A consumer brand wants a window cleaning robot that it can sell under its own name and have built under contract. Its buyers live in flats with tall panes, balcony doors and outside faces that they can't reach safely. They set the robot on upright glass, start it and step back. It must hold itself to the pane, travel over it, wet the glass from its own water and wipe it. The cloths must come off by hand for washing.

A fall is the worst outcome. If the mains fail, the robot has to stay on the glass long enough for someone to fetch it. A safety rope of 4 mm must tie on at either end. The owner often stands indoors while the robot works outside, so an infrared remote must reach it through the pane.

The brand already stocks the adapter and its cord. The plug is a 5.5 x 2.5 mm barrel with a screw collar, thread M8 x 0.75.

| Need | Target or limit |
|---|---|
| Yearly volume | 60,000 |
| Factory price, without adapter | at most 60 euros |
| Length x width x height off the glass | at most 330 x 165 x 105 mm |
| Smallest pane | 350 x 350 mm |
| Mass without water | at most 930 g |
| Force pressing it to the pane | at least 45 N |
| Turning effort on the glass when a cloth sticks | 2 N m, short peaks |
| Hold after mains failure | at least 20 minutes |
| Water on board | at least 30 ml |
| Supply | 24 V, 90 W |

## Design

**What the pane demands**

1. **Load cases.** My sum of the groups is about 1,070 g, above the limit, so I size for 1.1 kg with water, or 10.8 N. If two pads share 51 N of suction and one slides while the other holds, the still pad carries the weight on 25.5 N. It needs a friction coefficient of at least 10.8 / 25.5 = 0.42, and more where the weight's lever off the glass unloads that pad. Turning a pad at a coefficient of 0.8 on a mean radius of 57 mm takes 25.5 x 0.8 x 0.057 = 1.2 N m, plus about 0.1 N m for its seal. I rate each drive at 1.4 N m, with a peak of 2.3 N m at the shaft, so that the 2 N m reach the glass past the seal.

**Walking and wiping with the same parts**

2. **Two turning pads.** One pad stands still while the other turns, and the reaction swings the body about the still one. A tracked machine with one suction cup reaches corners better, but needs tracks and wiping cloths as separate systems. Two pads wipe, seal and walk with two motors, which suits the price. The cost is the corner: a round pad of 73.5 mm radius leaves 73.5 x (1.414 - 1) = 30 mm unwiped along the diagonal.

3. **Pad size.** The pads are 147 mm across at 148 mm centres, so 1 mm separates them. The robot is 295 mm long, which leaves 55 mm on the smallest pane.

**Holding on through cloth**

4. **One central blower.** A blower over each disc would double the motor and impeller. One blower in the middle draws from both discs through a shared duct. I take the suction to act out to the middle of the land that disc and pad ring lay on the cloth, a 114 mm circle: 2 x 0.0102 m2 x 2,500 Pa = 51 N.

5. **Closing the chambers.** Each disc has an unbroken wall, and its rim presses 0.5 mm into the pile. Ten windows in its deck pass the air, about 1,010 mm2 in all. Between disc and base runs a ring of closed-cell sponge with a PTFE face, 3 mm thick and pressed 0.9 mm by a rib. An open felt would filter air instead of stopping it.

6. **Impeller.** A single axial fan of this size would have to turn much faster for 2.5 kPa. A 60 mm radial impeller at 22,500 rpm has a rim speed of 71 m/s; 1.2 x 71² = 6.0 kPa, of which I need 42%. Nine blades are staked between two aluminium plates. Its neck runs in a groove of the duct cover with 0.4 mm on each side. The exhaust passes both drive motors and leaves through the side vents.

**Torque under a low roof**

7. **Lying motors.** A 47 mm motor standing on the gear case would reach past 90 mm before shell and wires, and put its mass about 70 mm off the glass. Laid flat, its axis is at 41 mm. The second drive is the first turned half round, so one set of tools serves both.

8. **Gearing.** A two-start worm turns a 44-tooth wheel, whose 11-tooth pinion turns a 48-tooth gear: 22 x 4.36 = 96:1. At 70 rpm the motor runs at 6,720 rpm and gives 0.098 x (1 - 6,720 / 8,600) = 0.021 N m. At an assumed efficiency of 0.7 that is 1.4 N m. A limit of 1.22 A would give 2.0 N m at the shaft, and the seal takes about 0.1 N m of that. So the board limits each motor to 1.4 A: 2.0 x 1.4 / 1.22 = 2.3 N m. The worm's lead angle of 13 degrees lets a hand turn the disc without harm.

9. **Pinion tooth and shaft support.** At 2.3 N m the pinion tooth carries 2.3 / 0.024 = 96 N. Bending at its root is 96 x 1.8 x 6 / (7.5 x 1.8²) = 43 MPa. Acetal yields at about 65 MPa at room temperature, but at less in a warm case. The rated 1.4 N m also bends the root with 26 MPa at every turn. Warm strength and fatigue life aren't shown yet; both must be worked out and run on samples before release. The output shaft runs in a sintered bush below and a plastic one above. A shim under its collar takes a pull on the disc into the case, so the pressed bush isn't pulled out.

**Water ahead of the cloth**

10. **Mist without a pump.** A pump and hoses would add parts and leaks. Two piezo mesh plates sit on the tank's outer corners, aimed 44 degrees outward and 35 degrees toward the glass. From 56.8 mm up, the straight jet lands 56.8 / tan 35 = 81 mm away, beyond the pad. The plates spray only while water lies on them, and in a part-empty tank it runs away from them when the tank end points up. The walking pattern must keep that end low during spraying, and the wetting itself is to be tested. The tank's leads end in contacts that mate as it goes in, and sealed sockets fill their holes in the shell.

**When the mains fail**

11. **Battery for the blower.** Four cells of 1,000 mAh store 14.8 x 1.0 = 14.8 Wh. With 800 mAh the blower would run only 18 minutes once age has taken a fifth of their capacity. The pack measures 64 x 27 x 26 mm and stands in a cradle on the base. The motor is wound for 2,100 rpm/V, so it reaches working speed on 12 V. The battery takes over through a diode, with no software in the changeover. The working draw is about 2.5 A. At 3.5 A the board turns down the disc drives, never the blower.

**Making 60,000 a year**

- Shell, base, band, vents, start button and duct cover are moulded ABS, with draft on most walls and ribs. Discs are ABS too; pad rings are PP, for their snap hooks.
- Gear cases, lids and the blower housing are PA6-GF30, for stiffness beside warm motors.
- Tank halves are PC, laser-welded through the clear lid. The leaning nozzle holes are drilled in a jig.
- Worms are turned brass and output shafts turned stainless 303. The wheel is moulded acetal with its slanted teeth hobbed; the output gear is moulded PA6.
- Impeller plates and blades are pressed from 0.6 mm aluminium; their hub is turned. Gaskets, tapes, running seals and the PC strip on the shell are die cut.
- Window and light guide are moulded PC, nozzle holders PBT-GF30, fill plug and atomiser rings silicone. Pads are sewn microfibre, and the three boards are FR4.
- Bought: motors, bushes, pins, shims, battery, atomisers, speaker, switches, socket, contacts, the tank's vent patch, washers and screws.

**Assembly, leads and service**

1. Build both drives, grease them and close their lids.
2. Fit window, lamp board and duct cover to the base, then both drives. The window faces the glass, so the remote's signal can reach its receiver through the pane.
3. Stake the impeller, press it on its motor, balance it and mount the blower.
4. Fit battery and main board. Plug-in leads run over the drives and round the blower; none crosses a turning joint.
5. Lay the band, equip the shell, plug in its leads and close with six screws from below.
6. Fit discs, pads and tank.

Pads pull off by hand. Four shell screws lie above the discs, so the discs come off before the body opens.

**Check against the brief**

| Target | Verdict |
|---|---|
| Volume | Not yet shown: the processes suit it, but balancing the impeller needs a machine or supplier still to be found |
| Price | Not costed; served by two identical drives, brushed drive motors, no encoders and shared pads |
| Size | Met: 295 x 147 x about 95 mm |
| Smallest pane | Fits with 55 mm to spare; walking there to be tested |
| Mass | Missed: about 1,070 g, 15% over; the two drives, at about 310 g, and the discs with their pads, at about 220 g, weigh most. Before release 140 g must go: lighter drive motors on a higher ratio that still yields to a hand, at the price of slower discs, and thinner mouldings have to be worked out |
| Pressing force | To be tested: 51 N calculated, if pile and seals leak no more than about 4 l/s |
| Turning effort | To be tested: 2.3 N m calculated at the shaft, less about 0.1 N m for the seal, leaves 2.2 N m; lighter motors must give as much |
| Mains failure | To be tested with aged cells in the cold: 14.8 Wh / 29 W = 31 minutes before losses, about 27 expected from new cells, and 27 x 0.8 = 22 once age has taken a fifth of their capacity |
| Water | Met: about 35 ml |
| Plug | Met: the socket has the same barrel size and thread |
| Rope | Fits: its passages narrow to 5.7 mm; the jerk of a fall on the ABS round them is to be tested |
| Remote | To be tested: the receiver looks at the glass between the pads |
| Cloths off by hand | To be tested: about 40 N expected |
| Supply | Met: limited to 3.5 A of 3.75 A |

The model doesn't have the lighter drive motors with their higher ratio or the thinner mouldings yet.

Other weak spots: the pads' grip on wet glass and the seal's drag and wear need samples. Moulding scatter may leave only about 0.1 mm at the impeller's neck; the first mouldings must be measured there, and the cover's groove widened if the neck can rub. Pause stops discs and spray but not the blower, because stopping it would drop the robot.

design.py (build123d, millimetres) builds the pieces and their assembly, and ends with product, the parts list, where each made piece names the folder of its shop programs. Its other words: bodies: what moves as one, the first standing still; joins: how the copies of a body hold; joints: a tree, each at 0 in the pose drawn; holds_by: the pair that keeps a setting, or hand, or load; flexible: thin and springy; stops: copies that meet at the end of a range; couples: gears, screws, belts and cables; cables: drawn only; order: each copy with the way it comes from, and how far; show: about six seconds of the product at work; stands: false if it is held, hung or bolted down; mounted: what a wall, door or bench holds; yearly: how many are made in a year; spec: the ratings, loads, sizes and flows of such a product; drives: what moves each axis; tools: tool points with their payload. Part 1 of 3:

FILE: design.py
import math
from functools import cache

from build123d import *

# z stands on the glass, the tank end is -y, the fill plug lies on +x.


def sin(a):
    return math.sin(math.radians(a))


def cos(a):
    return math.cos(math.radians(a))


def tan(a):
    return math.tan(math.radians(a))


def polar(r, a):
    return r * cos(a), r * sin(a)


DISC_Y = 74  # each disc axis from the middle
DRAFT = 1.0

# Outline of the body: a stadium with two steps and a shoulder
END_Y, BODY_R = 72.5, 67.5
BASE_Z, BAND_Z, SHELL_Z = 25, 34.4, 37.2
RIM_STEPS = [(BODY_R, SHELL_Z), (67.2, 45.3), (66, 47), (65.4, 54), (53, 65.2)]  # radius, height; the last run is the shoulder
RIM_BLENDS = [(2.5, 1), (2.5, -1), (4, 1)]  # radius, and outside or inside corner
WALL = 2.0
CROWN_Z, ARCH_R, CAMBER_R = 95.9, 245, 112  # the top: arched along the body, cambered across it
FLANK_X, FLANK_Z, FLANK_LEAN, FLANK_R = 45.1, 73.4, 28, 650  # middle of the finger grip, its lean and its sweep
RIDGE_BLEND, LEDGE_BLEND = 2.5, 1.5
SCOOP_PITCH, SCOOP_PROUD = 30, 0.2  # the hollow of each flank: its rows from the waist on, and how far its top stands before the grip's face
SCOOP = [(94, 59.4, 2.5), (92, 59.4, 2.5), (84, 59.3, 4), (72, 59.8, 1), (64, 56.5, 1)]  # heights of its top and its floor, and the spread of the bend between
LEDGE = [  # half of the U round each grip, from the waist to the ridge: y and z of its foot, y and z of its crest, and how far the crest stands out
    ((0, 61.9), (0, 62.7), 4.2), ((18, 61.9), (18, 62.7), 4.3), ((33, 62.2), (34, 62.7), 4.6), ((40, 63), (41.5, 62.9), 4.8), ((44.5, 64.9), (47, 63.9), 4.1),
    ((48, 67.5), (51, 66), 2.7), ((52.5, 71.3), (55.3, 69.5), 1.4), ((58, 76.2), (60.5, 74.3), 0.6), ((68, 85), (70.5, 83), 0.3)]

# Strip, button, switch, socket and speaker
STRIP_W, STRIP_Y, STRIP_Z, STRIP_T, STRIP_BEVEL = 19.6, 94.7, 94.8, 0.5, 1.5
STRIP_R = ARCH_R - CROWN_Z + STRIP_Z  # its face
PANEL_T = STRIP_T + 0.75 * WALL  # strip and shell together
BUTTON_W, BUTTON_Y0, BUTTON_Y1, BEZEL = 12, 72.4, 95.4, 0.7
LAMP_Y, TACT_Y, KEY_BOARD_Z, BOARD_T, TACT_H = 88.2, 83.2, 66.2, 1.6, 5
TACT_Z = KEY_BOARD_Z + BOARD_T + TACT_H
CUSHION_D, CUSHION_T, CUSHION_SQUEEZE = 4, 1, 0.3  # foam between button and switch
STEM_D, STOP_POSTS, STOP_POST_D, STOP_GAP = 3.4, (74.2, 93.6), 1.8, 1.2  # the posts land on the board if an end is pressed
KEY_SCREWS = [(-11.5, TACT_Y), (11.5, TACT_Y)]
BUTTON_TRAVEL, BUTTON_FLANGE, GUIDE_D, GUIDE_Z = 0.25, 1.2, 3.4, 74
ROCKER_Y, ROCKER_SWITCH_L, ROCKER_SWITCH_W, ROCKER_SWITCH_RIM, ROCKER_SWITCH_TILT = -77.8, 15, 10.5, 1.5, 11
ROCKER_SWITCH_CUT_L, ROCKER_SWITCH_CUT_W, ROCKER_SWITCH_PANEL_MIN, ROCKER_SWITCH_PANEL_MAX = 13.5, 8.5, 0.8, 2
ROCKER_SWITCH_DEPTH, ROCKER_SWITCH_TAB_W, ROCKER_SWITCH_TAB_L, ROCKER_SWITCH_TABS = 10.5, 2.8, 6, [[0, 0], [5, 0]]
ROCKER_LAND, SOCKET_Y, SOCKET_D, SOCKET_L = 1.2, -92.8, 8, 10
SOCKET_PANEL = PANEL_T + 1  # thickened against a tug on the cord
SPEAKER_AT, SPEAKER_D, SPEAKER_Z = (-19.4, 59.3), 20, 79.5
SPEAKER_H, SPEAKER_RIM, SPEAKER_RIM_H, SPEAKER_TRAY, SPEAKER_FLOOR, SPEAKER_CUP, SPEAKER_VENT = 4, 1.6, 0.5, 2, 14.6, 10, 1.6
SPEAKER_ROWS, SPEAKER_PITCH, SPEAKER_SLOT = (4, 5, 4, 5, 4), (1.65, 2.7), (1.8, 1.0)

# Vents, in the plane of the grip: along the body, up the slope
VENT_TOP, VENT_FOOT, VENT_CROWN, VENT_SAG = (44.0, 6.0), (36.4, -11.0), 12.4, -12.1
VENT_DEPTH, VENT_WALL, VENT_FLANGE_Z = 6, 1.5, -3.85
VENT_DISH = [(0.4, 0.8, 1.2, 0.8), (-2.5, 2.3, 1.6, 2.2), (-4.8, 4.4, 2.2, 4.1), (-VENT_DEPTH, 7, 3.2, 6.2)]  # depth; drawn in at ends, top and foot
VENT_ROWS, VENT_PITCH, VENT_SLOT = [(7, -3.4), (8, 0), (9, 3.4), (6, 6.8)], 6.85, (5.6, 1.9)

# Rope eyes at both ends
ROPE_Y, ROPE_D, ROPE_W, ROPE_Z, ROPE_RIM = 131.4, 6, 12.4, 42.5, 10.3
NOTCH_W, NOTCH_Z = 15.4, 30

# Tank and its pocket
POCKET = [(12.9, -63.4), (40.2, -69.8), (47.6, -108.6), (27.6, -127.6), (20.6, -130.6), (ROPE_RIM, -133.4)]
POCKET_Z, POCKET_KNEE, POCKET_SLOPE = 47.3, -111, 0.55
TANK_GAP, TANK_WALL, WELD_GAP = 0.35, 1.6, 0.03
TANK_SCREW, TANK_LUG_Z, TANK_END_Y = (15.4, -128), 52, -124.2
WING_CORE = (21.8, -126.8)
TANK_FLOOR = 1.8  # its upper face over the pocket's floor
TANK_FOOT = POCKET_Z + TANK_FLOOR - TANK_WALL
NOZZLE_AT, NOZZLE_YAW, NOZZLE_DIP = (36.2, -117.8, 56.8), 44, 35  # orifice, its aim outward and toward the glass
HOLDER_R, HOLDER_T, HOLDER_LUG, HOLDER_SCREWS = 11.4, 3.6, 1.8, [(-8.2, -6.4), (8.2, -6.4)]
HOOD_R, HOOD_ROUND, HOOD_FOOT, HOOD_LIP = 13.4, 1, 4.5, 8.6  # the lid's hood over each holder, and how near the orifice its lip comes
ATOMISER_D, RING_D, RING_T, RING_SEAT = 13.8, 15, 2.5, 2
EAR_R, EAR_RUN, EAR_BLEND = 13.2, (-4, 34, 0), 4
CONTACT_AT, CONTACT_D, CONTACT_H, CONTACT_TAIL, CAP_D, CAP_H = (12.3, -115.6), 6, 3.2, 4, 8, 5  # spring contacts in the pocket and their caps in the tank
LEAD_GROOVE_Y, LEAD_GROOVE = -113.6, (2.2, 1)  # under the tank from each cap to its nozzle
GROOVE_R, GROOVE_DROP = 5.4, 0.8  # the mist's channel, and its middle under the jet
PLUG_X, PLUG_W, PLUG_Y0, PLUG_Y1, TAB_Y, TAB_W = 25.6, 17.4, -74.8, -102, -68, 9.4
FILL_Y, FILL_D, TETHER_Y, TETHER_D, PLUG_SEAT, PLUG_GRIP, TAB_BLEND = -83.6, 11, -97, 3, 1.4, 0.6, 3
BREATHER_AT, BREATHER_D, PATCH_D, PATCH_T = (20.8, -92.6), 1.5, 6, 0.3  # under the plug's flap

# Base and the joint to the shell
BASE_WALL = 1.8
FLOOR_Z = BASE_Z + BASE_WALL
SHELL_SCREWS = [(54, 0), (-54, 0)] + [(x, y) for x in (43, -43) for y in (112, -112)]  # the four under the pads
WINDOW_X, WINDOWS = -59, [(15.5, 4), (7.7, 4), (-7.6, 7)]  # place and diameter
PANEL = (-63.4, -45.6, -12.5, 21.5)  # shallow field round the windows
LAMP_BOARD_Z, LAMP_SCREWS = 33, [(-56, -17.5), (-56, 23.5)]
PILOT, SMALL_PILOT, HARD_PILOT = 2.3, 1.75, 0.1  # holes for 2.9 and 2.2 tapping screws, and how much wider in PC and filled nylon
NOZZLE_HOLES = [((0, 0), 9, TANK_WALL + 0.2), *[(at, SMALL_PILOT + HARD_PILOT, 5.6) for at in HOLDER_SCREWS]]  # place, diameter, depth

# Disc drives, about their disc axes: a worm turns a helical wheel, whose pinion turns the gear on the disc's shaft
WORM_MODULE, WORM_STARTS, WORM_PITCH_D, WHEEL_TEETH, WORM_BACKLASH = 0.8, 2, 7, 44, 0.2
MODULE, PINION_TEETH, PINION_SHIFT, GEAR_TEETH, BACKLASH = 1, 11, 0.4, 48, 0.2
HELIX = math.degrees(math.asin(WORM_STARTS * WORM_MODULE / WORM_PITCH_D))
WORM_PITCH = math.pi * WORM_MODULE / cos(HELIX)
LEAD, WHEEL_R = WORM_STARTS * WORM_PITCH, WHEEL_TEETH * WORM_PITCH / math.tau
WHEEL_BEARING = 28  # of the wheel's pin, seen from the disc axis
WHEEL_AT = polar(MODULE * ((PINION_TEETH + GEAR_TEETH) / 2 + PINION_SHIFT), WHEEL_BEARING)
WORM_X, WORM_Y, WORM_Z = WHEEL_AT[0] + WHEEL_R + WORM_PITCH_D / 2, WHEEL_AT[1], 41
WORM_TIP_R, WORM_ROOT_R = WORM_PITCH_D / 2 + WORM_MODULE, WORM_PITCH_D / 2 - 1.25 * WORM_MODULE
WORM_HALF, WORM_CHAMFER, WORM_HUB_D, WORM_END, WORM_BORE, WORM_SEAT = 5.5, 1, 4.9, 9.5, 3.155, 0.5  # the motor's shaft bottoms on the seat
MOTOR_D, MOTOR_L, MOTOR_SHAFT, MOTOR_SHAFT_L, MOTOR_BOSS, MOTOR_HOLES = 27.7, 47, 3.175, 19, 10, 8
MOTOR_Y, SADDLE_Y = WORM_Y - WORM_SEAT - MOTOR_SHAFT_L, -44  # its face, and the rib under its tail
PINION_Z, GEAR_Z, WHEEL_W, WEB = (29, 37), (29.2, 36.7), 5, 1.8
PIN_D, PIN_L, PIN_Z, PIN_BOSS, PIN_PLAY, PIN_PRESS = 4, 22, 25.2, 7.4, 0.2, 0.03
GEAR_ROOM, WHEEL_ROOM, WORM_ROOM = 25.7, 19.6, 5.2
CASE_WALL, CASE_TOP, LID_T, PLATE_T, PLATE_W, SLOT_W = 1.4, 44.2, 1.4, 2, 14, 6.8
CASE_SCREWS = [(56.8, 8), (7.6, 28.6), (-28.2, -5)]
TUBE_D, TUBE_Z0, TUBE_Z1 = 16.8, 24, 30
BUSH_OD, BUSH_L, BUSH_FLANGE, BUSH_T, SHIM_T = 12, 8, 16, 2, 0.5
TOP_BUSH_BORE, TOP_BUSH_OD, TOP_BUSH_L, TOP_BUSH_FLANGE, TOP_BUSH_T = 6, 8, 6, 12, 1
SHAFT_D, SHAFT_FLATS, SHAFT_Z0, SHAFT_Z1, SHAFT_CHAMFER, SHAFT_TAPPED, SHAFT_DRILLED = 7.96, 5, 10, 48, 0.3, 8, 10.5
COLLAR_D, COLLAR_FLATS, JOURNAL_D, END_PLAY, FLATS_PLAY = 10, 6.2, 5.85, 0.2, 0.15  # the top journal leaves room for its plastic bush, which closes in the lid
COLLAR_Z, GEAR_SEAT_Z, JOURNAL_Z = TUBE_Z1 + SHIM_T + END_PLAY, 31.4, CASE_TOP - TOP_BUSH_T - 2 * END_PLAY
RELIEF_W, RELIEF_DEPTH = 2, 0.2  # under the collar, so that its shim lies flat
HUB_Z1 = TUBE_Z0 - BUSH_T - SHIM_T  # the disc's hub bears on the shim
FLATS_Z = HUB_Z1 + 0.3  # where the disc's flats end, clear of its hub
PORT_R0, PORT_R1, PORTS, PORT_ANGLE = 30.8, 38, 3, 26

# Discs, rings and pads
HUB_Z0, DECK_Z, DISC_WALL, DISC_FLANGE_R, DISC_FLANGE_Z = 8.2, 18.4, 1.6, 63, 13
CHAMBER_R, DISC_R, RIM_ROUND, PILE_SQUEEZE = 52, 59, 0.8, 0.5  # the disc's unbroken rim lies between these radii, pressed into the pile all round
DISC_RIBS, BASE_RIBS, SPOKES = (39.6, 45.4, 51), (42.5, 48.2), 10  # labyrinth
DECK_PORT_ARC = 14  # between the centres of the round ends of each air window in the deck
FELT_T, FELT_W, FELT_SQUEEZE = 3, 3.8, 0.9  # the running seal between disc and base
HOOKS, HOOK_W, HOOK_T, BARB, RING_PLAY, RING_WALL = 6, 8, 1.2, 0.5, 0.25, 1.4
RING_COLLAR_R = DISC_R + RING_PLAY + RING_WALL  # outside of the ring's collar, whose end seats all round on the disc's flange
NOTCHES, KEYS, NOTCH_DEPTH, NOTCH_ANGLE, NOTCH_R, KEY_PLAY = 60, 12, 4.2, 36, 62.3, 0.15  # V-notches outside that seat, which the ring's keys find at any angle
BARB_Z = DISC_FLANGE_Z + DISC_WALL + BARB + 0.05
PAD_D, PAD_T, NOSE_R, SOLE_R, HEM_Z, HEM_LEAN = 147, 4, 1.5, 62, 22, 40
NOSE, HEEL = (PAD_D / 2 - PAD_T - NOSE_R, DISC_FLANGE_Z - NOSE_R), (SOLE_R, PAD_T + NOSE_R)  # centres of the ring's two rounds
RIM_Z = PAD_T - PILE_SQUEEZE
RING_SLOPE = math.degrees(math.atan2(NOSE[1] - HEEL[1], NOSE[0] - HEEL[0]))

# Duct and blower
DUCT_R, DUCT_X, DUCT_Y, DUCT_END_R, DUCT_CORNER = 38.6, 29, 54, 29.6, 3  # a drum, and a tongue to each gear case
DUCT_WALL, DUCT_Z, COVER_Z, GASKET_T, GASKET_W = 1.6, 34.2, 46, 1.5, 3.2
COVER_SCREWS = [(43.2, 0), (-43.2, 0)] + [(x, y) for x in (27.6, -27.6) for y in (58.4, -58.4)]
NIPPLE_AT, BLOWER_SCREWS = (-25, 37), [(x, y) for x in (16, -16) for y in (40, -40)]
ROUND_EAR, SLOTTED_EAR = BLOWER_SCREWS[0], BLOWER_SCREWS[-1]  # the two opposite ears that locate the blower housing
EAR_HOLE, EAR_SLOT = 3.6, 0.8  # its screw holes, ISO 273 coarse
CARRIER_Z, SEAT_Z = 50, 56  # the diffuser's roof, and the motor's face
FAN_D, FAN_L, FAN_SHAFT, FAN_SHAFT_L, FAN_HOLES = 36, 20, 3.175, 12, 12.5
IMPELLER_R, EXIT_W, SHROUD_SLOPE, BACK_Z, SHEET = 30, 3.7, 14, 50, 0.6
EYE_R, EYE_BEND, NECK_Z, SEAL_GAP, WELL_R, WELL_GAP = 13.2, 2.6, 37.8, 0.4, 30.7, 0.9  # the shroud's neck runs in a groove of the cover
BLADES, BLADE_R, BLADE_CENTRE, BLADE_FROM, BLADE_TO = 9, 32, 18.5, 16, 29.4
VANES, VANE_R, VANE_CENTRE, VANE_T, VANE_FROM, VANE_TO = 11, 50, 20, 1.1, 31.4, 38.2
TABS_AT, TAB_WIDE, TAB_HEAD, TAB_PLAY = (0.25, 0.8), 2.4, 0.3, 0.04
HUB_D, HUB_COLLAR, HUB_SPIGOT, HUB_Z, HUB_BORE = 10, 2.2, 6, 42, 3.15

# Boards and battery
BOARD_Z = 52
BOARD_OUTLINE = [(-43, 45), (38, 45), (38, 103), (28, 113), (-28, 113), (-43, 98)]
COVER_POSTS, LID_POSTS = [(-24.5, 49.5), (24.5, 49.5)], [(-16, 18), (34, 18)]
BOARD_SCREWS = COVER_POSTS + [(x, DISC_Y + y) for x, y in LID_POSTS]
BATTERY, BATTERY_AT, BATTERY_PLAY, CRADLE_H = (26, 64, 27), (47.5, -55), 0.6, 10
TAPE, TAPE_CORNER, TAPE_T = (20, 54), 2, 1
BATTERY_PAD, BATTERY_PAD_T, BATTERY_PAD_SQUEEZE, BATTERY_RIBS = (18, 20), 4, 1.2, (-49.5, -60.5)  # the pad leaves the cells room to swell
BATTERY_TOP = FLOOR_Z + TAPE_T + BATTERY[2]
PLUGS = dict(supply=(-15, 51), blower=(-1.5, 50), battery=(13.5, 50), rocker=(-35, 48.5), tank_motor=(-39, 57.5), lamps=(-39, 68.5), left_nozzle=(-39, 79.5), speaker=(-39, 88),
             button_motor=(34, 57.5), button=(34, 68), right_nozzle=(34, 79.5))  # sockets on the main board
SENSOR_AT, KEY_PLUG, LAMP_PLUG = (-29, 70), (6, 65), (-57.7, 31.5)


def prism(outline, z0, z1, taper=DRAFT):
    """An outline raised from z0 to z1, up or down; it narrows by the taper on its way."""
    way = Vector(0, 0, z1 - z0)
    solids = [Solid.extrude(Pos(0, 0, z0) * face, way) for face in outline.faces()]
    if taper:
        root = Plane((0, 0, z0), z_dir=way)
        solids = [s.draft([f for f in s.faces() if f.bounding_box().size.Z > 0.01], root, taper) for s in solids]
    return Part(solids)


def post(at, d, z0, z1, taper=DRAFT):
    """A round boss or core pin of diameter d at z0, narrowing toward z1."""
    high, root = abs(z1 - z0), Plane((*at, z0), z_dir=(0, 0, z1 - z0))
    return Solid.make_cone(d / 2, d / 2 - high * tan(taper), high, root) if taper else Solid.make_cylinder(d / 2, high, root)


def mouth(at, d, z, way):
    """The lead-in of a bore that runs up (1) or down (-1) from z."""
    return post(at, d + 0.8, z, z + way * 0.7, 35)


def block(x0, x1, y0, y1, z0, z1, taper=0):
    return prism(Pos((x0 + x1) / 2, (y0 + y1) / 2) * Face.make_rect(abs(x1 - x0), abs(y1 - y0)), z0, z1, taper)


def rounded(profile):
    """A closed outline through these corners; a third figure is a corner's radius."""
    with BuildSketch() as outline:
        Polygon(*[corner[:2] for corner in profile], align=None)
        for x, y, r in (corner for corner in profile if len(corner) == 3):
            fillet(outline.vertices().sort_by_distance((x, y))[0], r)
    return outline.sketch


def turned(profile, arc=360):
    """A closed (radius, height) profile revolved about z."""
    with BuildPart() as part:
        with BuildSketch(Plane.XZ):
            add(rounded(profile))
        revolve(axis=Axis.Z, revolution_arc=arc)
    return part.part


def racetrack(profile, half=END_Y):
    """A closed (radius, height) profile run round a stadium whose ends turn about y = +-half."""
    with BuildPart() as part:
        with BuildSketch(Plane.XZ):
            add(rounded(profile))
            mirror(about=Plane.YZ)
        extrude(amount=half, both=True)
        with Locations(Pos(0, half), Pos(0, -half) * Rot(0, 0, 180)):
            add(turned(profile, 180))
    return part.part


def slot(y0, y1, wide, x=0):
    """Outline of a slot along y between the centres y0 and y1."""
    with BuildSketch() as outline:
        with Locations((x, (y0 + y1) / 2)):
            SlotCenterToCenter(abs(y1 - y0), wide, rotation=90)
    return outline.sketch


def inset(points, depth):
    """A line of points moved to its left by depth."""
    edges = [(Vector(b) - Vector(a)).normalized() for a, b in zip(points, points[1:])]
    sides = [Vector(-e.Y, e.X) for e in edges]
    shifts = [(a + b) / (1 + a.dot(b)) for a, b in zip([sides[0], *sides], [*sides, sides[-1]])]
    return [(p[0] + depth * s.X, p[1] + depth * s.Y) for p, s in zip(points, shifts)]


def arched(section, top, radius, angle):
    """A section across the body, swept along it over an arc of that radius."""
    axis = Axis((0, 0, top - radius), (1, 0, 0))
    return Solid.revolve(section.faces()[0].rotate(axis, -angle), 2 * angle, axis)


def both(shape):
    return [shape, shape.mirror(Plane.YZ)]


def both_sides(at):
    return [at, (-at[0], at[1])]


def half_turn(shape):
    return [shape, Rot(0, 0, 180) * shape]


# ---------------------------------------------------------------- the skin; depth is measured inward from it
@cache
def crown(depth=0):
    camber = [((CAMBER_R - depth) * sin(a), 0, CROWN_Z - CAMBER_R + (CAMBER_R - depth) * cos(a)) for a in range(-42, 43, 6)]
    feet = [(x, 0, -40) for x, _, _ in (camber[-1], camber[0])]
    section = Wire([Edge.make_spline(camber), *[Edge.make_line(a, b) for a, b in zip([camber[-1], *feet], [*feet, camber[0]])]])
    return Solid.make_loft([section.rotate(Axis((0, 0, CROWN_Z - ARCH_R), (1, 0, 0)), a) for a in range(-45, 46, 6)])


@cache
def rim(depth=0):
    """All that lies inside the rim's steps and the shoulder."""
    top = (RIM_STEPS[-1][0] - 2, CROWN_Z + 4)
    steps = inset([*RIM_STEPS, top], depth)
    steps[0] = (steps[0][0], SHELL_Z - depth)
    steps[1:4] = [(*corner, r - depth * side) for corner, (r, side) in zip(steps[1:4], RIM_BLENDS)]
    return racetrack([(0, SHELL_Z - depth), *steps, (0, steps[-1][1])])


def flank_x(y, z):
    return FLANK_X + (FLANK_R - math.hypot(y, z - FLANK_Z + FLANK_R)) * tan(FLANK_LEAN)


def on_flank(y, z, proud=0):
    return Vector(flank_x(y, z) + proud, y, z)


def scoop(depth=0):
    """The hollow of a flank: it leans like the grip at the ridge, and is level at the shoulder."""
    sections = []
    for row in range(1 - len(SCOOP), len(SCOOP)):
        y, (top, floor, spread) = row * SCOOP_PITCH, SCOOP[abs(row)]
        curve = inset([(BODY_R + 3, floor), (flank_x(y, floor) + SCOOP_PROUD + spread, floor), *[(flank_x(y, z) + SCOOP_PROUD, z) for z in (floor + spread, top)]], depth)
        with BuildSketch(Plane.XZ.offset(-y)) as section:
            with BuildLine():
                Bezier(*curve)
                Polyline(curve[-1], (FLANK_X - 20, curve[-1][1]), (FLANK_X - 20, BASE_Z), (curve[0][0], BASE_Z), curve[0])
            make_face()
        sections.append(section.sketch.face().outer_wire())
    return Solid.make_loft(sections)


def grip_recess(depth=0):
    """Sinks the grip into the scoop. Its wall is the ledge: one U under the vent and up past both its ends, which fades toward the ridge."""
    rows = [(on_flank(side * y0, z0), on_flank(side * y1, z1, proud)) for side, half in ((-1, LEDGE[:0:-1]), (1, LEDGE)) for (y0, z0), (y1, z1), proud in half]
    along, walls = [foot.Y for foot, _ in rows], []
    line = Edge.make_spline([foot for foot, _ in rows], parameters=along)
    for foot, crest in rows:
        inward = line.tangent_at(line.param_at_point(foot)).cross(crest - foot).normalized() * depth
        walls.append([GRIP.to_local_coords(foot + (crest - foot) * share + inward) for share in (-0.7, 1.6)])
    under, over = zip(*walls)
    outlines = []
    for points in ([Vector(p.X, p.Y, -7) for p in under], under, over, [Vector(p.X, p.Y, 12) for p in over]):
        corners = [points[-1], points[-1] + Vector(0, 20), points[0] + Vector(0, 20), points[0]]
        outlines.append(Wire([Edge.make_spline(list(points), parameters=along), *[Edge.make_line(a, b) for a, b in zip(corners, corners[1:])]]))
    return GRIP.location * Solid.make_loft(outlines, ruled=True)


@cache
def hump(depth=0):
    """The leaning faces of both flanks, which hold the vents."""
    lean = [(flank_x(0, z) - depth / cos(FLANK_LEAN), z) for z in (BASE_Z + 3, CROWN_Z + 6)]
    with BuildSketch(Plane.XZ) as face:
        Polygon(*lean, *[(-x, z) for x, z in lean[::-1]], align=None)
    return arched(face.sketch, FLANK_Z, FLANK_R, 14)


@cache
def skin(depth=0):
    with BuildPart() as part:
        add(hump(depth))
        add(half_turn(scoop(depth)))
        add(rim(depth), mode=Mode.INTERSECT)
        add(crown(depth), mode=Mode.INTERSECT)
        if not depth:  # the flanks blend into the crown
            fillet(part.edges().filter_by(lambda e: e.length > 2 * END_Y and e.center().Z > FLANK_Z), RIDGE_BLEND)
        add(half_turn(grip_recess(depth) - hump(depth)), mode=Mode.SUBTRACT)
        if not depth:  # each ledge's crest is rounded all along its U
            (_, crest_z), proud = LEDGE[0][1:]
            crest = on_flank(0, crest_z, proud)
            fillet([part.edges().sort_by_distance((side * crest.X, 0, crest.Z))[0] for side in (1, -1)], LEDGE_BLEND)
    return part.part


def on_strip(y, depth=0):
    """A plane on the strip's face above y; its x points to the button end."""
    angle = math.degrees(math.asin(y / STRIP_R))
    normal = Vector(0, sin(angle), cos(angle))
    return Plane(Vector(0, 0, STRIP_Z - STRIP_R) + normal * (STRIP_R - depth), (0, cos(angle), -sin(angle)), normal)


@cache
def under_strip(depth=0):
    return Solid.make_cylinder(STRIP_R - depth, 60, Plane((-30, 0, STRIP_Z - STRIP_R), (0, 0, -1), (1, 0, 0)))


@cache
def strip_bed(depth=0):
    """The bevelled recess that the strip lies in."""
    foot, bevel = STRIP_W / 2 + 0.15 + depth, STRIP_BEVEL / 0.8
    profile = [(0, -2 - depth), (foot - 0.1, -2 - depth), (foot, -0.3), (foot + 2.3 * bevel, 2), (0, 2)] if not depth else [(0, -2 - depth), (foot, -2 - depth), (foot + 4, 2), (0, 2)]
    with BuildSketch(Plane.XZ) as section:
        with Locations((0, STRIP_Z)):
            Polygon(*profile[1:-1], *[(-x, z) for x, z in profile[-2:0:-1]], align=None)
    with BuildPart() as part:
        add(arched(section.sketch, STRIP_Z, STRIP_R, math.degrees(math.asin(STRIP_Y / STRIP_R))))
        add(half_turn(on_strip(STRIP_Y).location * Rot(0, 0, -90) * turned(profile, 180)))
        add(under_strip(STRIP_T + depth * 0.75), mode=Mode.SUBTRACT)
    return part.part


def button_outline(grow=0):
    with BuildSketch() as outline:
        with Locations((0, BUTTON_Y1 - BUTTON_W / 2)):
            Circle(BUTTON_W / 2 + grow)
            Rectangle(BUTTON_W + 2 * grow, BUTTON_Y1 - BUTTON_Y0 - BUTTON_W / 2 + grow, align=(Align.CENTER, Align.MAX))
        fillet(outline.vertices().group_by(Axis.Y)[0], 1.2 + grow)
    return outline.sketch


GRIP = Plane((FLANK_X, 0, FLANK_Z), (0, 1, 0), (cos(FLANK_LEAN), 0, sin(FLANK_LEAN)))
AIM = Vector(sin(NOZZLE_YAW) * cos(NOZZLE_DIP), -cos(NOZZLE_YAW) * cos(NOZZLE_DIP), -sin(NOZZLE_DIP))
NOZZLE = Plane(NOZZLE_AT, (cos(NOZZLE_YAW), sin(NOZZLE_YAW), 0), AIM)
NOZZLES = [NOZZLE, Plane((-NOZZLE_AT[0], *NOZZLE_AT[1:]), (cos(NOZZLE_YAW), -sin(NOZZLE_YAW), 0), (-AIM.X, AIM.Y, AIM.Z))]


def vent_outline(ends=0, top=0, foot=0, corner=3.5):
    """The vent's outline, drawn in by so much at its ends, top and foot."""
    high, low = (VENT_TOP[0] - ends * 1.1 - top * 0.4, VENT_TOP[1] - top + ends * 0.3), (VENT_FOOT[0] - ends * 1.1 + foot * 0.45, VENT_FOOT[1] + foot)
    with BuildSketch() as outline:
        with BuildLine():
            ThreePointArc(high, (0, VENT_CROWN - top), (-high[0], high[1]))
            ThreePointArc(low, (0, VENT_SAG + foot), (-low[0], low[1]))
            Line(high, low)
            Line((-high[0], high[1]), (-low[0], low[1]))
        make_face()
        fillet(outline.vertices().filter_by(lambda v: v.Y < low[1] + 0.01), corner + 2.5)
        fillet(outline.vertices().filter_by(lambda v: abs(abs(v.X) - high[0]) < 0.01), corner)
    return outline.sketch


def window_outline():
    return vent_outline(-0.2, -0.2, -0.2, 3.7)


def vent_window(reach=4):
    return GRIP.location * prism(window_outline(), -3.4, reach, 0)


def pocket_outline(depth=0):
    """Plan of the tank's pocket; depth moves the edge into the tank."""
    side = inset([(POCKET[0][0], -STRIP_Y), *POCKET, (ROPE_RIM, -ROPE_Y)], -depth)
    with BuildSketch() as outline:
        with BuildLine():
            Polyline(*side)
            Polyline(*[(-x, y) for x, y in side])
            for (x, y), way in ((side[0], -1), (side[-1], 1)):
                ThreePointArc((x, y), (0, y + way * x), (-x, y))
        make_face()
        fillet([v for v in outline.vertices() if any(math.hypot(abs(v.X) - x, v.Y - y) < 0.01 for x, y in side[1:4])], 1.8 - 2.5 * depth)
    return outline.sketch


def under_pocket(lift=0):
    """All that lies under the pocket's floor, which climbs from the nozzles toward the middle."""
    line = inset([(-160, POCKET_Z), (POCKET_KNEE, POCKET_Z), (-40, POCKET_Z + (-40 - POCKET_KNEE) * POCKET_SLOPE)], lift)
    with BuildPart() as part:
        with BuildSketch(Plane.YZ):
            Polygon((-160, 10), (line[-1][0], 10), *line[::-1], align=None)
        extrude(amount=80, both=True)
    return part.part


@cache
def pocket(wall=0):
    with BuildPart() as part:
        add(prism(pocket_outline(0.12 - wall), POCKET_Z - 4, 100, -0.6))
        add(under_pocket(-wall), mode=Mode.SUBTRACT)
    return part.part


def groove(wall=0):
    """The channel that lets the mist out over the rim."""
    r = GROOVE_R + wall
    with BuildPart() as part:
        with BuildSketch(Plane(NOZZLE.location * Pos(0, -GROOVE_DROP, -4))):
            with BuildLine():
                ThreePointArc(polar(r, 185), (0, -r), polar(r, -5))
                Polyline(polar(r, -5), (r + 1.4, 15), (-r - 1.4, 15), polar(r, 185))
            make_face()
        extrude(amount=26)
    return part.part


# ---------------------------------------------------------------- shell and what sits in it
def rope_recess(wall=0):
    return half_turn(prism(slot(ROPE_Y, 160, ROPE_W + 2 * wall), ROPE_Z - wall, 75, -2))


def panel_holes():
    """Cut-outs for the rocker and the socket, square to the strip."""
    cut_out = Face.make_rect(ROCKER_SWITCH_CUT_L, ROCKER_SWITCH_CUT_W)
    rocker = prism(cut_out, -ROCKER_LAND, 1, 0) + prism(cut_out, -ROCKER_LAND, -3, -26)  # bevelled behind for the snap wedges
    return [on_strip(ROCKER_Y).location * rocker, on_strip(SOCKET_Y).location * post((0, 0), SOCKET_D + 0.2, -SOCKET_PANEL - 1, 1, 0)]


@cache
def shell_outside():
    with BuildPart() as part:
        add(skin())
        for recess in (pocket(), rope_recess(), strip_bed(), both(groove())):
            add(recess, mode=Mode.SUBTRACT)
        with Locations(*NOZZLES):  # the pocket's edge leans with the nozzle
            add(block(-14.5, 14.5, -1, 16, -5, TANK_GAP), mode=Mode.SUBTRACT)
    return part.part


@cache
def shell_room(wall=WALL):
    with BuildPart() as part:
        add(skin(wall))
        for recess in (strip_bed(wall), pocket(wall), *rope_recess(wall), *both(groove(wall))):
            add(recess, mode=Mode.SUBTRACT)
    return part.part


@cache
def shell_bosses():
    """What hangs from the shell's inside, with its cored holes."""
    with BuildPart() as part:
        for x, y in SHELL_SCREWS:
            add(post((x, y), 5.8, SHELL_Z, 62, -0.6) - pocket(WALL / 2))
            if y > POCKET_KNEE:  # the short bosses under the pocket need no rib
                add(Pos(x, y) * Rot(0, 0, math.degrees(math.atan2(max(y - END_Y, 0), x))) * block(0, 13, -0.45, 0.45, SHELL_Z + 3, 62, -0.5))
        for x, y in [(s * 66.5, y) for s in (1, -1) for y in (-14, 14)]:
            add(block(x, math.copysign(61.5, x), y - 0.45, y + 0.45, SHELL_Z + 3, 62, -0.5))
        for y in BATTERY_RIBS:  # they press the pad on the battery
            add(block(BATTERY_AT[0] - BATTERY_PAD[0] / 2 + 3, 62, y - 0.5, y + 0.5, BATTERY_TOP + BATTERY_PAD_T - BATTERY_PAD_SQUEEZE, 80, -0.5))
        for at in KEY_SCREWS:
            add(post(at, 4.4, KEY_BOARD_Z + BOARD_T, 84, -0.7))
        add(post(SPEAKER_AT, SPEAKER_D + 2.4, SPEAKER_Z - 2, 92, -0.6))
        add(skin(WALL / 2), mode=Mode.INTERSECT)
        add(under_strip(1) + block(9.9, 80, -150, 150, 0, 99) + block(-9.9, -80, -150, 150, 0, 99), mode=Mode.INTERSECT)
        add(post(SPEAKER_AT, SPEAKER_D + 0.2, SPEAKER_Z, SPEAKER_Z - 3, 0), mode=Mode.SUBTRACT)
        add(post(SPEAKER_AT, SPEAKER_D - 1.6, SPEAKER_Z - 1, 99, 0.6), mode=Mode.SUBTRACT)
        for at in SHELL_SCREWS:
            floor = POCKET_Z - WALL + 0.3 if at[1] < POCKET_KNEE else 55.5 if at[1] else 59.5  # under the pocket, the crown or the ledge
            add(post(at, PILOT + 0.1, SHELL_Z, floor, 0.55), mode=Mode.SUBTRACT)
        for at in KEY_SCREWS:
            add(post(at, SMALL_PILOT, KEY_BOARD_Z + BOARD_T, 77.5, 0.55), mode=Mode.SUBTRACT)
    return part.part


def speaker_slots():
    with BuildSketch() as slots:
        for row, count in enumerate(SPEAKER_ROWS):
            with Locations((SPEAKER_AT[0] + (row - 2) * SPEAKER_PITCH[0], SPEAKER_AT[1])):
                with GridLocations(0, SPEAKER_PITCH[1], 1, count):
                    SlotOverall(*SPEAKER_SLOT, rotation=90)
    return prism(slots.sketch, SPEAKER_Z + 1, 90, 0)


@cache
def make_shell():
    with BuildPart() as shell:
        add(shell_outside())
        add(shell_room(), mode=Mode.SUBTRACT)
        add(shell_bosses())
        add(on_strip(SOCKET_Y).location * post((0, 0), 16, -STRIP_T - 0.7, -SOCKET_PANEL, 30))
        add(prism(button_outline(0.2 + BEZEL), 70, 90, 0) & (under_strip(-0.3) - under_strip(1)))  # bezel round the button
        add(prism(button_outline(0.2), 68, 90, 0), mode=Mode.SUBTRACT)
        add([*half_turn(vent_window()), *panel_holes(), speaker_slots()], mode=Mode.SUBTRACT)
        for at in both_sides(TANK_SCREW):
            add(post(at, 4.8, POCKET_Z - 0.5, TANK_LUG_Z - TANK_WALL))
            add(Pos(*at) * Rot(0, 0, math.copysign(40, -at[0])) * block(-0.6, 0.6, -7.8, 0, POCKET_Z - 0.5, TANK_LUG_Z - TANK_WALL, DRAFT))  # heel that keeps the tank from tipping
            add(post(at, 4.4, POCKET_Z - 1, POCKET_Z - 4))
            add(post(at, SMALL_PILOT, TANK_LUG_Z, POCKET_Z - 3, 0), mode=Mode.SUBTRACT)
        add([post(at, CONTACT_D + 0.1, POCKET_Z - WALL - 1, POCKET_Z + 1, 0) for at in both_sides(CONTACT_AT)], mode=Mode.SUBTRACT)  # shut by the contact sockets
        add(half_turn(post((0, ROPE_Y), ROPE_D, ROPE_Z - 3, ROPE_Z + 1, 0) + mouth((0, ROPE_Y), ROPE_D, ROPE_Z, -1)), mode=Mode.SUBTRACT)
    return shell.part


def strip_outline():
    return slot(-STRIP_Y + 0.7, STRIP_Y - 0.7, STRIP_W)


def make_strip():
    with BuildPart() as strip:  # its dot pattern and lettering are print
        under = prism(strip_outline() - button_outline(BEZEL + 0.35), 60, 100, 0) & under_strip(STRIP_T / 2)
        middle = under.faces().filter_by(lambda f: f.normal_at().Z > 0.8)[0]
        thicken(middle, amount=STRIP_T / 2, both=True)
        add(panel_holes(), mode=Mode.SUBTRACT)
    return strip.part


def make_button():
    with BuildPart() as button:
        add(prism(button_outline(), 68, 90, 0) & (under_strip(-0.3) - under_strip(PANEL_T + 0.5)))
        add(prism(button_outline(BUTTON_FLANGE), 68, 90, 0) & (under_strip(PANEL_T) - under_strip(PANEL_T + 1.1)))  # flange under the shell
        add(prism(button_outline(-1.1), 68, 90, 0) & under_strip(1.2), mode=Mode.SUBTRACT)
        add(post((0, TACT_Y), STEM_D, TACT_Z + CUSHION_T - CUSHION_SQUEEZE, 84, -DRAFT) & under_strip(0.5))  # stem on the switch
        add([post((0, y), STOP_POST_D, KEY_BOARD_Z + BOARD_T + STOP_GAP, 84, -DRAFT) & under_strip(0.5) for y in STOP_POSTS])
        add(block(-0.5, 0.5, TACT_Y, LAMP_Y, GUIDE_Z + 0.5, 84, -DRAFT) & under_strip(0.5))
        add(post((0, LAMP_Y), GUIDE_D + 1, GUIDE_Z, 84, -DRAFT) & under_strip(0.5))
        add([post((0, LAMP_Y), 2.4, 70, 90, 0), post((0, TACT_Y), STEM_D / 2, TACT_Z, 84, 0.6) & under_strip(1.2)], mode=Mode.SUBTRACT)
    return button.part


def make_light_guide():
    with BuildPart() as guide:
        add(post((0, LAMP_Y), 2.3, GUIDE_Z, 84, 0) & under_strip(-0.3))
        add(post((0, LAMP_Y), GUIDE_D, GUIDE_Z, KEY_BOARD_Z + BOARD_T + 2.4))
    return guide.part


def make_button_cushion():
    """Takes up the scatter of boss, stem and switch, so that the button neither rattles nor rests pressed."""
    with BuildPart() as cushion:
        with BuildSketch():
            Circle(CUSHION_D / 2)
        extrude(amount=CUSHION_T)
    return cushion.part

def vent_dish(wall=0):
    """The hollow of the grip, in the vent's own plane."""
    with BuildPart() as dish:
        for z, ends, top, foot in VENT_DISH:
            with BuildSketch(Plane.XY.offset(z - wall * (-z / VENT_DEPTH) ** 2)):
                add(vent_outline(ends - wall * 0.8, top - wall, foot - wall * 0.8, 2.8 + wall))
        loft()
    return dish.part


def make_vent():
    flange = VENT_FLANGE_Z + 1.2
    with BuildPart() as vent:
        add(prism(vent_outline(), -0.2, flange, 0))
        fillet(vent.faces().sort_by(Axis.Z)[-1].edges(), 0.6)
        add(prism(vent_outline(-2, -1.6, -0.9, 4.5), flange + 0.8, VENT_FLANGE_Z, 0) & (GRIP.location.inverse() * hump(WALL)))  # weld flange
        add(vent_dish(VENT_WALL) & block(-60, 60, -20, 20, -12, flange))
        add(vent_dish(), mode=Mode.SUBTRACT)
        with BuildSketch(Plane.XY.offset(-VENT_DEPTH + 0.3)):
            for count, v in VENT_ROWS:
                with Locations((0, v)):
                    with GridLocations(VENT_PITCH, 0, count, 1):
                        RectangleRounded(*VENT_SLOT, 0.7)
        extrude(amount=-3, mode=Mode.SUBTRACT)
        with BuildSketch(Plane.XY.offset(-VENT_DEPTH + 0.3)):  # the rows end in blind slots
            for count, v in VENT_ROWS[:2]:
                with Locations(*[(s * (count + 1) / 2 * VENT_PITCH, v) for s in (1, -1)]):
                    RectangleRounded(*VENT_SLOT, 0.7)
            with Locations(*[(s * 4.75 * VENT_PITCH, VENT_ROWS[2][1]) for s in (1, -1)]):
                Circle(VENT_SLOT[1] / 2)
        extrude(amount=-0.8, mode=Mode.SUBTRACT)
    return vent.part


# ---------------------------------------------------------------- tank and sprayer
def tank_plan(depth=0):
    """The tank's water room in plan: it runs past the nozzles, whose planes trim it."""
    rim_r = ROPE_RIM + TANK_GAP + depth
    side = inset([(POCKET[0][0], -STRIP_Y), *POCKET[:2], (POCKET[2][0] + 3, TANK_END_Y), (0, TANK_END_Y)], -TANK_GAP - depth)
    with BuildSketch() as outline:
        with BuildLine():
            Polyline(*side)
            Polyline(*[(-x, y) for x, y in side])
            ThreePointArc(side[0], (0, side[0][1] - side[0][0]), (-side[0][0], side[0][1]))
        make_face()
        fillet([v for v in outline.vertices() if v.Y > -80], max(1.6 - depth, 0.8))
        with Locations((0, -ROPE_Y)):
            Circle(rim_r, mode=Mode.SUBTRACT)
    return outline.sketch


def ear(depth=0):
    """The swelling behind a nozzle."""
    run, r = Vector(EAR_RUN), EAR_R - 1.15 * depth
    across = run.cross(Vector(0, 0, 1))
    face = Plane(NOZZLE.offset(-HOLDER_T).origin - run * 0.1, across - AIM * across.dot(AIM), AIM)
    with BuildSketch(face) as section:
        with BuildLine():
            ThreePointArc(polar(r, 4), (0, r), polar(r, 176))
            Polyline(polar(r, 4), (r + 1, -14), (-r - 1, -14), polar(r, 176))
        make_face()
    return Solid.extrude(section.sketch.face(), run)


def plug_outline(grow=0, tab=TAB_Y):
    with BuildSketch() as outline:
        add(slot(PLUG_Y0 - PLUG_W / 2, PLUG_Y1 + PLUG_W / 2, PLUG_W + 2 * grow, PLUG_X))
        add(slot(tab - TAB_W / 2, FILL_Y, TAB_W + 2 * grow, PLUG_X))
        fillet(outline.vertices().filter_by(lambda v: FILL_Y + 2 < v.Y < PLUG_Y0 + grow), TAB_BLEND)
    return outline.sketch


@cache
def tank_roof(depth=0):
    """All that lies under the tank's top: the crown, its two ears and the plug's recess."""
    with BuildPart() as roof:
        add(crown(depth))
        add(both(ear(depth)))
        add(block(-60, 60, TANK_END_Y - 2, -62, 43, 95), mode=Mode.INTERSECT)
        if not depth:  # the ears blend into the top
            top = roof.faces().filter_by(GeomType.BSPLINE).sort_by(SortBy.AREA)[-1]
            fillet([e for e in top.edges() if 15 < abs(e.center().X) < 50 and TANK_END_Y < e.center().Y < -88], EAR_BLEND)
        add(prism(plug_outline(0.4 + 0.9 * depth, TAB_Y + 12), 55, 95, 0) - crown(PLUG_SEAT + 0.9 * depth), mode=Mode.SUBTRACT)
    return roof.part


@cache
def tank_room(depth=0):
    return prism(tank_plan(depth), POCKET_Z - 4, 94, -0.6)


def behind_nozzles(shape, depth):
    for nozzle in NOZZLES:
        shape = split(shape, nozzle.offset(-depth), Keep.BOTTOM, mode=Mode.PRIVATE)
    return shape


def tank_wing():
    """The corner between a nozzle and the rope eye, which takes a screw."""
    edge = inset([(24.2, -123), (27.8, -127), *POCKET[4:]], -TANK_GAP - 0.1)
    with BuildSketch() as outline:
        Polygon((ROPE_RIM - 3, TANK_END_Y + 1), *edge, (ROPE_RIM - 3, edge[-1][1]), align=None)
        add(slot(-ROPE_Y, -150, 2 * (ROPE_RIM + TANK_GAP + 0.1)), mode=Mode.SUBTRACT)
    return prism(outline.sketch, TANK_LUG_Z - TANK_WALL, 62, -0.6)


def over_holder():
    """The room of a hood's lip, in its nozzle's frame. The lip's back is upright: it leaves the mould, and wedges the holder's bevel on the seal."""
    with BuildPart() as room:
        with BuildSketch(Plane.YZ):
            Polygon((HOOD_LIP, 0), (HOOD_R, 0), (HOOD_R, (HOOD_LIP - HOOD_R) * tan(NOZZLE_DIP)), align=None)
        extrude(amount=HOOD_R, both=True)
    return room.part


def hood():
    with BuildPart() as part:
        add(turned([(0, -HOLDER_T - 0.6), (HOOD_R - 0.6, -HOLDER_T - 0.6), (HOOD_R, -HOLDER_T), (HOOD_R, 0, HOOD_ROUND), (0, 0)]))
        add(post((0, 0), 2 * HOLDER_R + 0.3, -HOLDER_T - 1, 1, 0) - over_holder(), mode=Mode.SUBTRACT)
        add([post((0, 0), 2 * HOLDER_R - 3.4, -HOLDER_T, 1, 0), block(-7.5, 7.5, 0, HOOD_LIP + 0.7, -HOLDER_T, 1) & post((0, 0), 2 * HOLDER_R + 0.3, -HOLDER_T, 1, 0)], mode=Mode.SUBTRACT)
        split(bisect_by=Plane.XZ.offset(-HOOD_FOOT), keep=Keep.BOTTOM)
    return part.part


@cache
def make_tank_lid():
    with BuildPart() as lid:
        add(behind_nozzles((tank_roof() & tank_room()) - tank_roof(TANK_WALL), HOLDER_T))
        add(block(-60, 60, TANK_END_Y + TANK_GAP, -140, 40, 80), mode=Mode.SUBTRACT)  # clear of the tub's wings
        add(both(NOZZLE.location * hood() - behind_nozzles(tank_roof(TANK_WALL), HOLDER_T)))
        add([post(at, d, 66, 90, 0) for at, d in (((PLUG_X, FILL_Y), FILL_D), ((PLUG_X, TETHER_Y), TETHER_D), (BREATHER_AT, BREATHER_D))], mode=Mode.SUBTRACT)
        airway = block(PLUG_X - PLUG_W / 2 - 0.3, BREATHER_AT[0], BREATHER_AT[1] - 0.6, BREATHER_AT[1] + 0.6, 66, 90)  # from the flap's edge to the breather
        add(airway - crown(PLUG_SEAT + 0.4), mode=Mode.SUBTRACT)
    return lid.part


def lead_groove(wall=0):
    wide, deep = LEAD_GROOVE
    return block(CONTACT_AT[0], 27, LEAD_GROOVE_Y - wide / 2 - wall, LEAD_GROOVE_Y + wide / 2 + wall, TANK_FOOT, TANK_FOOT + deep + wall, DRAFT)


@cache
def make_tank_tub(drilled=True):
    with BuildPart() as tub:
        add(behind_nozzles(tank_roof(TANK_WALL + WELD_GAP) & tank_room(), HOLDER_T))
        add(under_pocket(TANK_FLOOR - TANK_WALL), mode=Mode.SUBTRACT)
        add(behind_nozzles(tank_room(TANK_WALL), HOLDER_T + TANK_WALL) - under_pocket(TANK_FLOOR), mode=Mode.SUBTRACT)
        for nozzle in NOZZLES:
            upright = Plane((nozzle.origin.X, nozzle.origin.Y, 0), nozzle.x_dir, (0, 0, 1))
            for u, v in HOLDER_SCREWS:  # screw bosses
                boss = upright.location * block(u - 2.3, u + 2.3, 6, 13.4, POCKET_Z, 64, 0.7)
                add((boss & nozzle.location * block(-15, 15, -20, v + 2.2, -11, -HOLDER_T - 0.5)) - under_pocket(1))
        turret = post(CONTACT_AT, CAP_D + 3, TANK_FOOT, TANK_FOOT + CAP_H + TANK_WALL) + lead_groove(TANK_WALL - 0.2)  # blind, open to the dry side
        add(both(behind_nozzles(turret, HOLDER_T + 0.5) - under_pocket(1)))
        add(both(post(CONTACT_AT, CAP_D + 0.2, TANK_FOOT, TANK_FOOT + CAP_H, 0.6) + lead_groove()), mode=Mode.SUBTRACT)
        add(both((tank_wing() & crown(0.15)) - tank_room(0.06)))
        add([post(at, 3.4, TANK_LUG_Z - 2, 55) for at in both_sides(WING_CORE)], mode=Mode.SUBTRACT)  # cored from below
        add([post(at, 5.2, TANK_LUG_Z, 64, -DRAFT) for at in both_sides(TANK_SCREW)], mode=Mode.SUBTRACT)
        add([post(at, 2.5, TANK_LUG_Z - 2, TANK_LUG_Z + 1, 0) for at in both_sides(TANK_SCREW)], mode=Mode.SUBTRACT)
        if drilled:
            add([nozzle.location * post(at, d, -HOLDER_T + 0.1, -HOLDER_T - deep, 0) for nozzle in NOZZLES for at, d, deep in NOZZLE_HOLES], mode=Mode.SUBTRACT)
    return tub.part


def make_nozzle_holder():
    """Its top lies under the hood's lip and its foot under two screws, so the seal is clamped from both sides."""
    with BuildPart() as holder:
        with BuildSketch(Plane.XY.offset(-HOLDER_T)):
            Circle(HOLDER_R)
            with Locations(*HOLDER_SCREWS):
                Circle(3.1)
            with Locations((0, -19.5)):
                Rectangle(30, 20, mode=Mode.SUBTRACT)
        extrude(amount=HOLDER_T - 0.8)
        add(turned([(0, -1), (HOLDER_R - 2, -1), (HOLDER_R - 2, -0.8), (HOLDER_R - 2.8, 0), (0, 0)]))
        add(over_holder(), mode=Mode.SUBTRACT)  # bevel
        add(post((0, 0), RING_D + 0.4, -HOLDER_T, RING_SEAT - HOLDER_T, 0), mode=Mode.SUBTRACT)
        add(turned([(0, -2), (2.2, -2), (2.2, -0.45), (4.6, 0), (4.6, 1), (0, 1)]), mode=Mode.SUBTRACT)  # orifice
        add(block(-1.2, 1.2, -10, -7, -HOLDER_T, RING_SEAT - HOLDER_T), mode=Mode.SUBTRACT)  # for the leads
        for at in HOLDER_SCREWS:
            add([post(at, 2.3, -HOLDER_T, 1, 0), post(at, 4.4, HOLDER_LUG - HOLDER_T, 1, 0) - post((0, 0), RING_D + 1.4, -9, 9, 0)], mode=Mode.SUBTRACT)
    return holder.part


def make_atomiser_ring():
    """Soft silicone ring that grips the plate's edge; the holder squeezes it on the tank."""
    r, groove_r = RING_D / 2, ATOMISER_D / 2
    with BuildPart() as ring:
        add(turned([(5, 0), (r, 0), (r, RING_T), (5, RING_T), (5, 1.45), (groove_r, 1.45), (groove_r, 0.8), (5, 0.8)]))
        add(block(-1, 1, -r - 1, -4, 1.15, RING_T), mode=Mode.SUBTRACT)  # the leads leave through the dry lip
    return ring.part


def make_fill_plug():
    with BuildPart() as plug:
        add(prism(plug_outline(), 60, 95, 0) & (crown(-0.6) - crown(PLUG_SEAT)))
        stems, beads = crown(0.5) - crown(PLUG_SEAT + 4), crown(PLUG_SEAT + TANK_WALL) - crown(PLUG_SEAT + 2.8)
        for y, d in ((FILL_Y, FILL_D), (TETHER_Y, TETHER_D)):  # stopper and tether stud, each with a bead behind the wall
            add([post((PLUG_X, y), d + PLUG_GRIP, 55, 90, 0) & stems, post((PLUG_X, y), d + PLUG_GRIP + 1, 55, 90, 0) & beads])
        add(post((PLUG_X, FILL_Y), FILL_D - 3.4, 55, 90, 0) & crown(PLUG_SEAT + 0.3), mode=Mode.SUBTRACT)
        add(post((PLUG_X, FILL_Y), FILL_D, 60, 95, 0) - crown(-0.2), mode=Mode.SUBTRACT)  # thumb dimple
    return plug.part


def under_breather():
    """A plane on the lid's wet face, whose z points into the tank."""
    at, outward = max(crown(PLUG_SEAT + 0.9 * TANK_WALL).find_intersection_points(Axis((*BREATHER_AT, 0), (0, 0, 1))), key=lambda hit: hit[0].Z)
    return Plane(at, z_dir=-outward)


# ---------------------------------------------------------------- base and band
def duct_outline(grow=0):
    """Plan of the duct, at the middle of its wall."""
    with BuildSketch() as outline:
        RectangleRounded(2 * (DUCT_X + grow), 2 * (DUCT_Y + grow), DUCT_CORNER + grow)
        Circle(DUCT_R + grow)
        with Locations((0, DISC_Y), (0, -DISC_Y)):
            Circle(DUCT_END_R - grow, mode=Mode.SUBTRACT)
    return outline.sketch


def ring_rib(r, z0, z1, crest=()):
    return turned([(r - 0.7, z0), (r + 0.7, z0), (r + 0.6, z1, *crest), (r - 0.6, z1, *crest)])


def base_notch(wall=0):
    return half_turn(prism(slot(ROPE_Y, 160, NOTCH_W + 2 * wall), NOTCH_Z + wall, BASE_Z - 1, -2))


DRIVES = [Pos(0, DISC_Y), Rot(0, 0, 180) * Pos(0, DISC_Y)]


@cache
def make_base():
    wall_top = DUCT_Z - GASKET_T * 0.7
    with BuildPart() as base:
        add(racetrack([(0, BASE_Z), (66.2, BASE_Z), (66.8, BASE_Z + 0.6), (BODY_R - 0.1, BAND_Z), (0, BAND_Z)]))
        add(racetrack([(0, FLOOR_Z), (65, FLOOR_Z), (65.6, BAND_Z), (0, BAND_Z)]) - base_notch(BASE_WALL), mode=Mode.SUBTRACT)
        add(half_turn(post((0, ROPE_Y), ROPE_D + 3.6, NOTCH_Z + 1, ROPE_Z - WALL)))  # rope tubes
        add([post(at, 11, FLOOR_Z - 0.5, SHELL_Z) for at in SHELL_SCREWS])
        add(prism(duct_outline(0.9), FLOOR_Z - 0.5, wall_top) - prism(duct_outline(-0.9), FLOOR_Z - 0.5, wall_top, -DRAFT))  # duct wall
        add([post(at, 5.8, FLOOR_Z - 0.5, DUCT_Z) for at in COVER_SCREWS])
        add([post(at, 4.6, FLOOR_Z - 0.5, LAMP_BOARD_Z) for at in LAMP_SCREWS])
        add(block(-DUCT_R, DUCT_R, -0.6, 0.6, FLOOR_Z - 0.5, FLOOR_Z + 4, DRAFT))  # parts the two streams
        with Locations(BATTERY_AT):  # the battery's cradle
            for angle, half, span in ((0, BATTERY[0] / 2, 20), (90, BATTERY[1] / 2, 8)):
                add(half_turn(Rot(0, 0, angle) * block(half + BATTERY_PLAY, half + BATTERY_PLAY + 1.4, -span, span, FLOOR_Z - 0.5, FLOOR_Z + CRADLE_H, 0.6)))
        with Locations(*DRIVES):  # stiffeners, motor's saddle, labyrinth ribs, air ports and the seat of each drive
            add([Rot(0, 0, angle) * block(GEAR_ROOM + 3, reach, -0.6, 0.6, FLOOR_Z - 0.5, FLOOR_Z + 3, DRAFT) for angle, reach in ((100, 62.5), (138, 54))])
            add(block(DUCT_X, 65.8, SADDLE_Y - 0.7, SADDLE_Y + 0.7, FLOOR_Z - 0.5, FLOOR_Z + 5, DRAFT) - along_worm(MOTOR_Y) * post((0, 0), MOTOR_D + 0.3, 0, MOTOR_L, 0))
            add([ring_rib(r, BASE_Z + 0.5, DECK_Z + FELT_T - FELT_SQUEEZE, [0.55]) for r in BASE_RIBS])
            port = turned([(PORT_R0, BASE_Z - 1), (PORT_R1, BASE_Z - 1), (PORT_R1, FLOOR_Z + 0.01), (PORT_R0, FLOOR_Z + 0.01)], PORT_ANGLE)
            add([Rot(0, 0, -90 + 30 * (k - (PORTS - 1) / 2) - PORT_ANGLE / 2) * port for k in range(PORTS)], mode=Mode.SUBTRACT)
            seats = [((0, 0), TUBE_D + 0.2), (WHEEL_AT, PIN_BOSS + 0.2), *[(at, 3.2) for at in CASE_SCREWS]]
            add([post(at, d, BASE_Z - 1, FLOOR_Z + 1, 0) for at, d in seats], mode=Mode.SUBTRACT)
        add([*base_notch(), *half_turn(post((0, ROPE_Y), ROPE_D, ROPE_Z, NOTCH_Z - 1, 0.6))], mode=Mode.SUBTRACT)
        with BuildSketch(Plane.XY.offset(BASE_Z)):
            with Locations(((PANEL[0] + PANEL[1]) / 2, (PANEL[2] + PANEL[3]) / 2)):
                RectangleRounded(PANEL[1] - PANEL[0], PANEL[3] - PANEL[2], 1.5)
        extrude(amount=0.3, mode=Mode.SUBTRACT)
        add([post(at, 7.8, BASE_Z - 1, SHELL_Z - 2) for at in SHELL_SCREWS], mode=Mode.SUBTRACT)
        add([post(at, 3.2, SHELL_Z - 3, SHELL_Z + 1, 0) for at in SHELL_SCREWS], mode=Mode.SUBTRACT)
        add([post((WINDOW_X, y), d, BASE_Z - 1, FLOOR_Z + 0.01, 0) for y, d in WINDOWS], mode=Mode.SUBTRACT)
        add([post(at, PILOT, DUCT_Z, FLOOR_Z - 0.5, 0) for at in COVER_SCREWS], mode=Mode.SUBTRACT)
        add([post(at, SMALL_PILOT, LAMP_BOARD_Z, FLOOR_Z, 0) for at in LAMP_SCREWS], mode=Mode.SUBTRACT)
    return base.part


def make_band():
    """The dark band; its hidden lips centre shell and base on each other."""
    with BuildPart() as band:
        add(racetrack([(64, BAND_Z - 2), (65.1, BAND_Z - 2), (65.45, BAND_Z), (BODY_R, BAND_Z), (BODY_R, SHELL_Z), (65.4, SHELL_Z), (65.1, SHELL_Z + 2), (64, SHELL_Z + 2), (63.9, BAND_Z)]))
    return band.part


def make_window():
    """Dark panes for two lamps and the remote's receiver, on one bar."""
    with BuildPart() as window:
        with BuildSketch(Plane.XY.offset(FLOOR_Z)):
            with Locations(*[(WINDOW_X, y) for y, _ in WINDOWS]):
                Circle(2.8)
            with Locations((WINDOW_X, WINDOWS[2][0])):
                Circle(4.2)
            with Locations((WINDOW_X - 2.4, 4)):
                Rectangle(3.6, 23)
            with Locations((-54, 0)):
                Circle(5.8, mode=Mode.SUBTRACT)
        extrude(amount=1.2)
        add([post((WINDOW_X, y), d - 0.25, FLOOR_Z, BASE_Z + 0.4, 0) for y, d in WINDOWS])
    return window.part


# ---------------------------------------------------------------- discs, rings and pads
def key(deep, tip=DISC_FLANGE_Z):
    """A pointed key of the pad ring, or the disc's notch for it."""
    half = deep * tan(NOTCH_ANGLE)
    with BuildPart() as part:
        with BuildSketch(Plane.YZ.offset(DISC_R)):
            Polygon((-half, tip - deep), (half, tip - deep), (0, tip), align=None)
        extrude(amount=DISC_FLANGE_R - DISC_R)
    return part.part
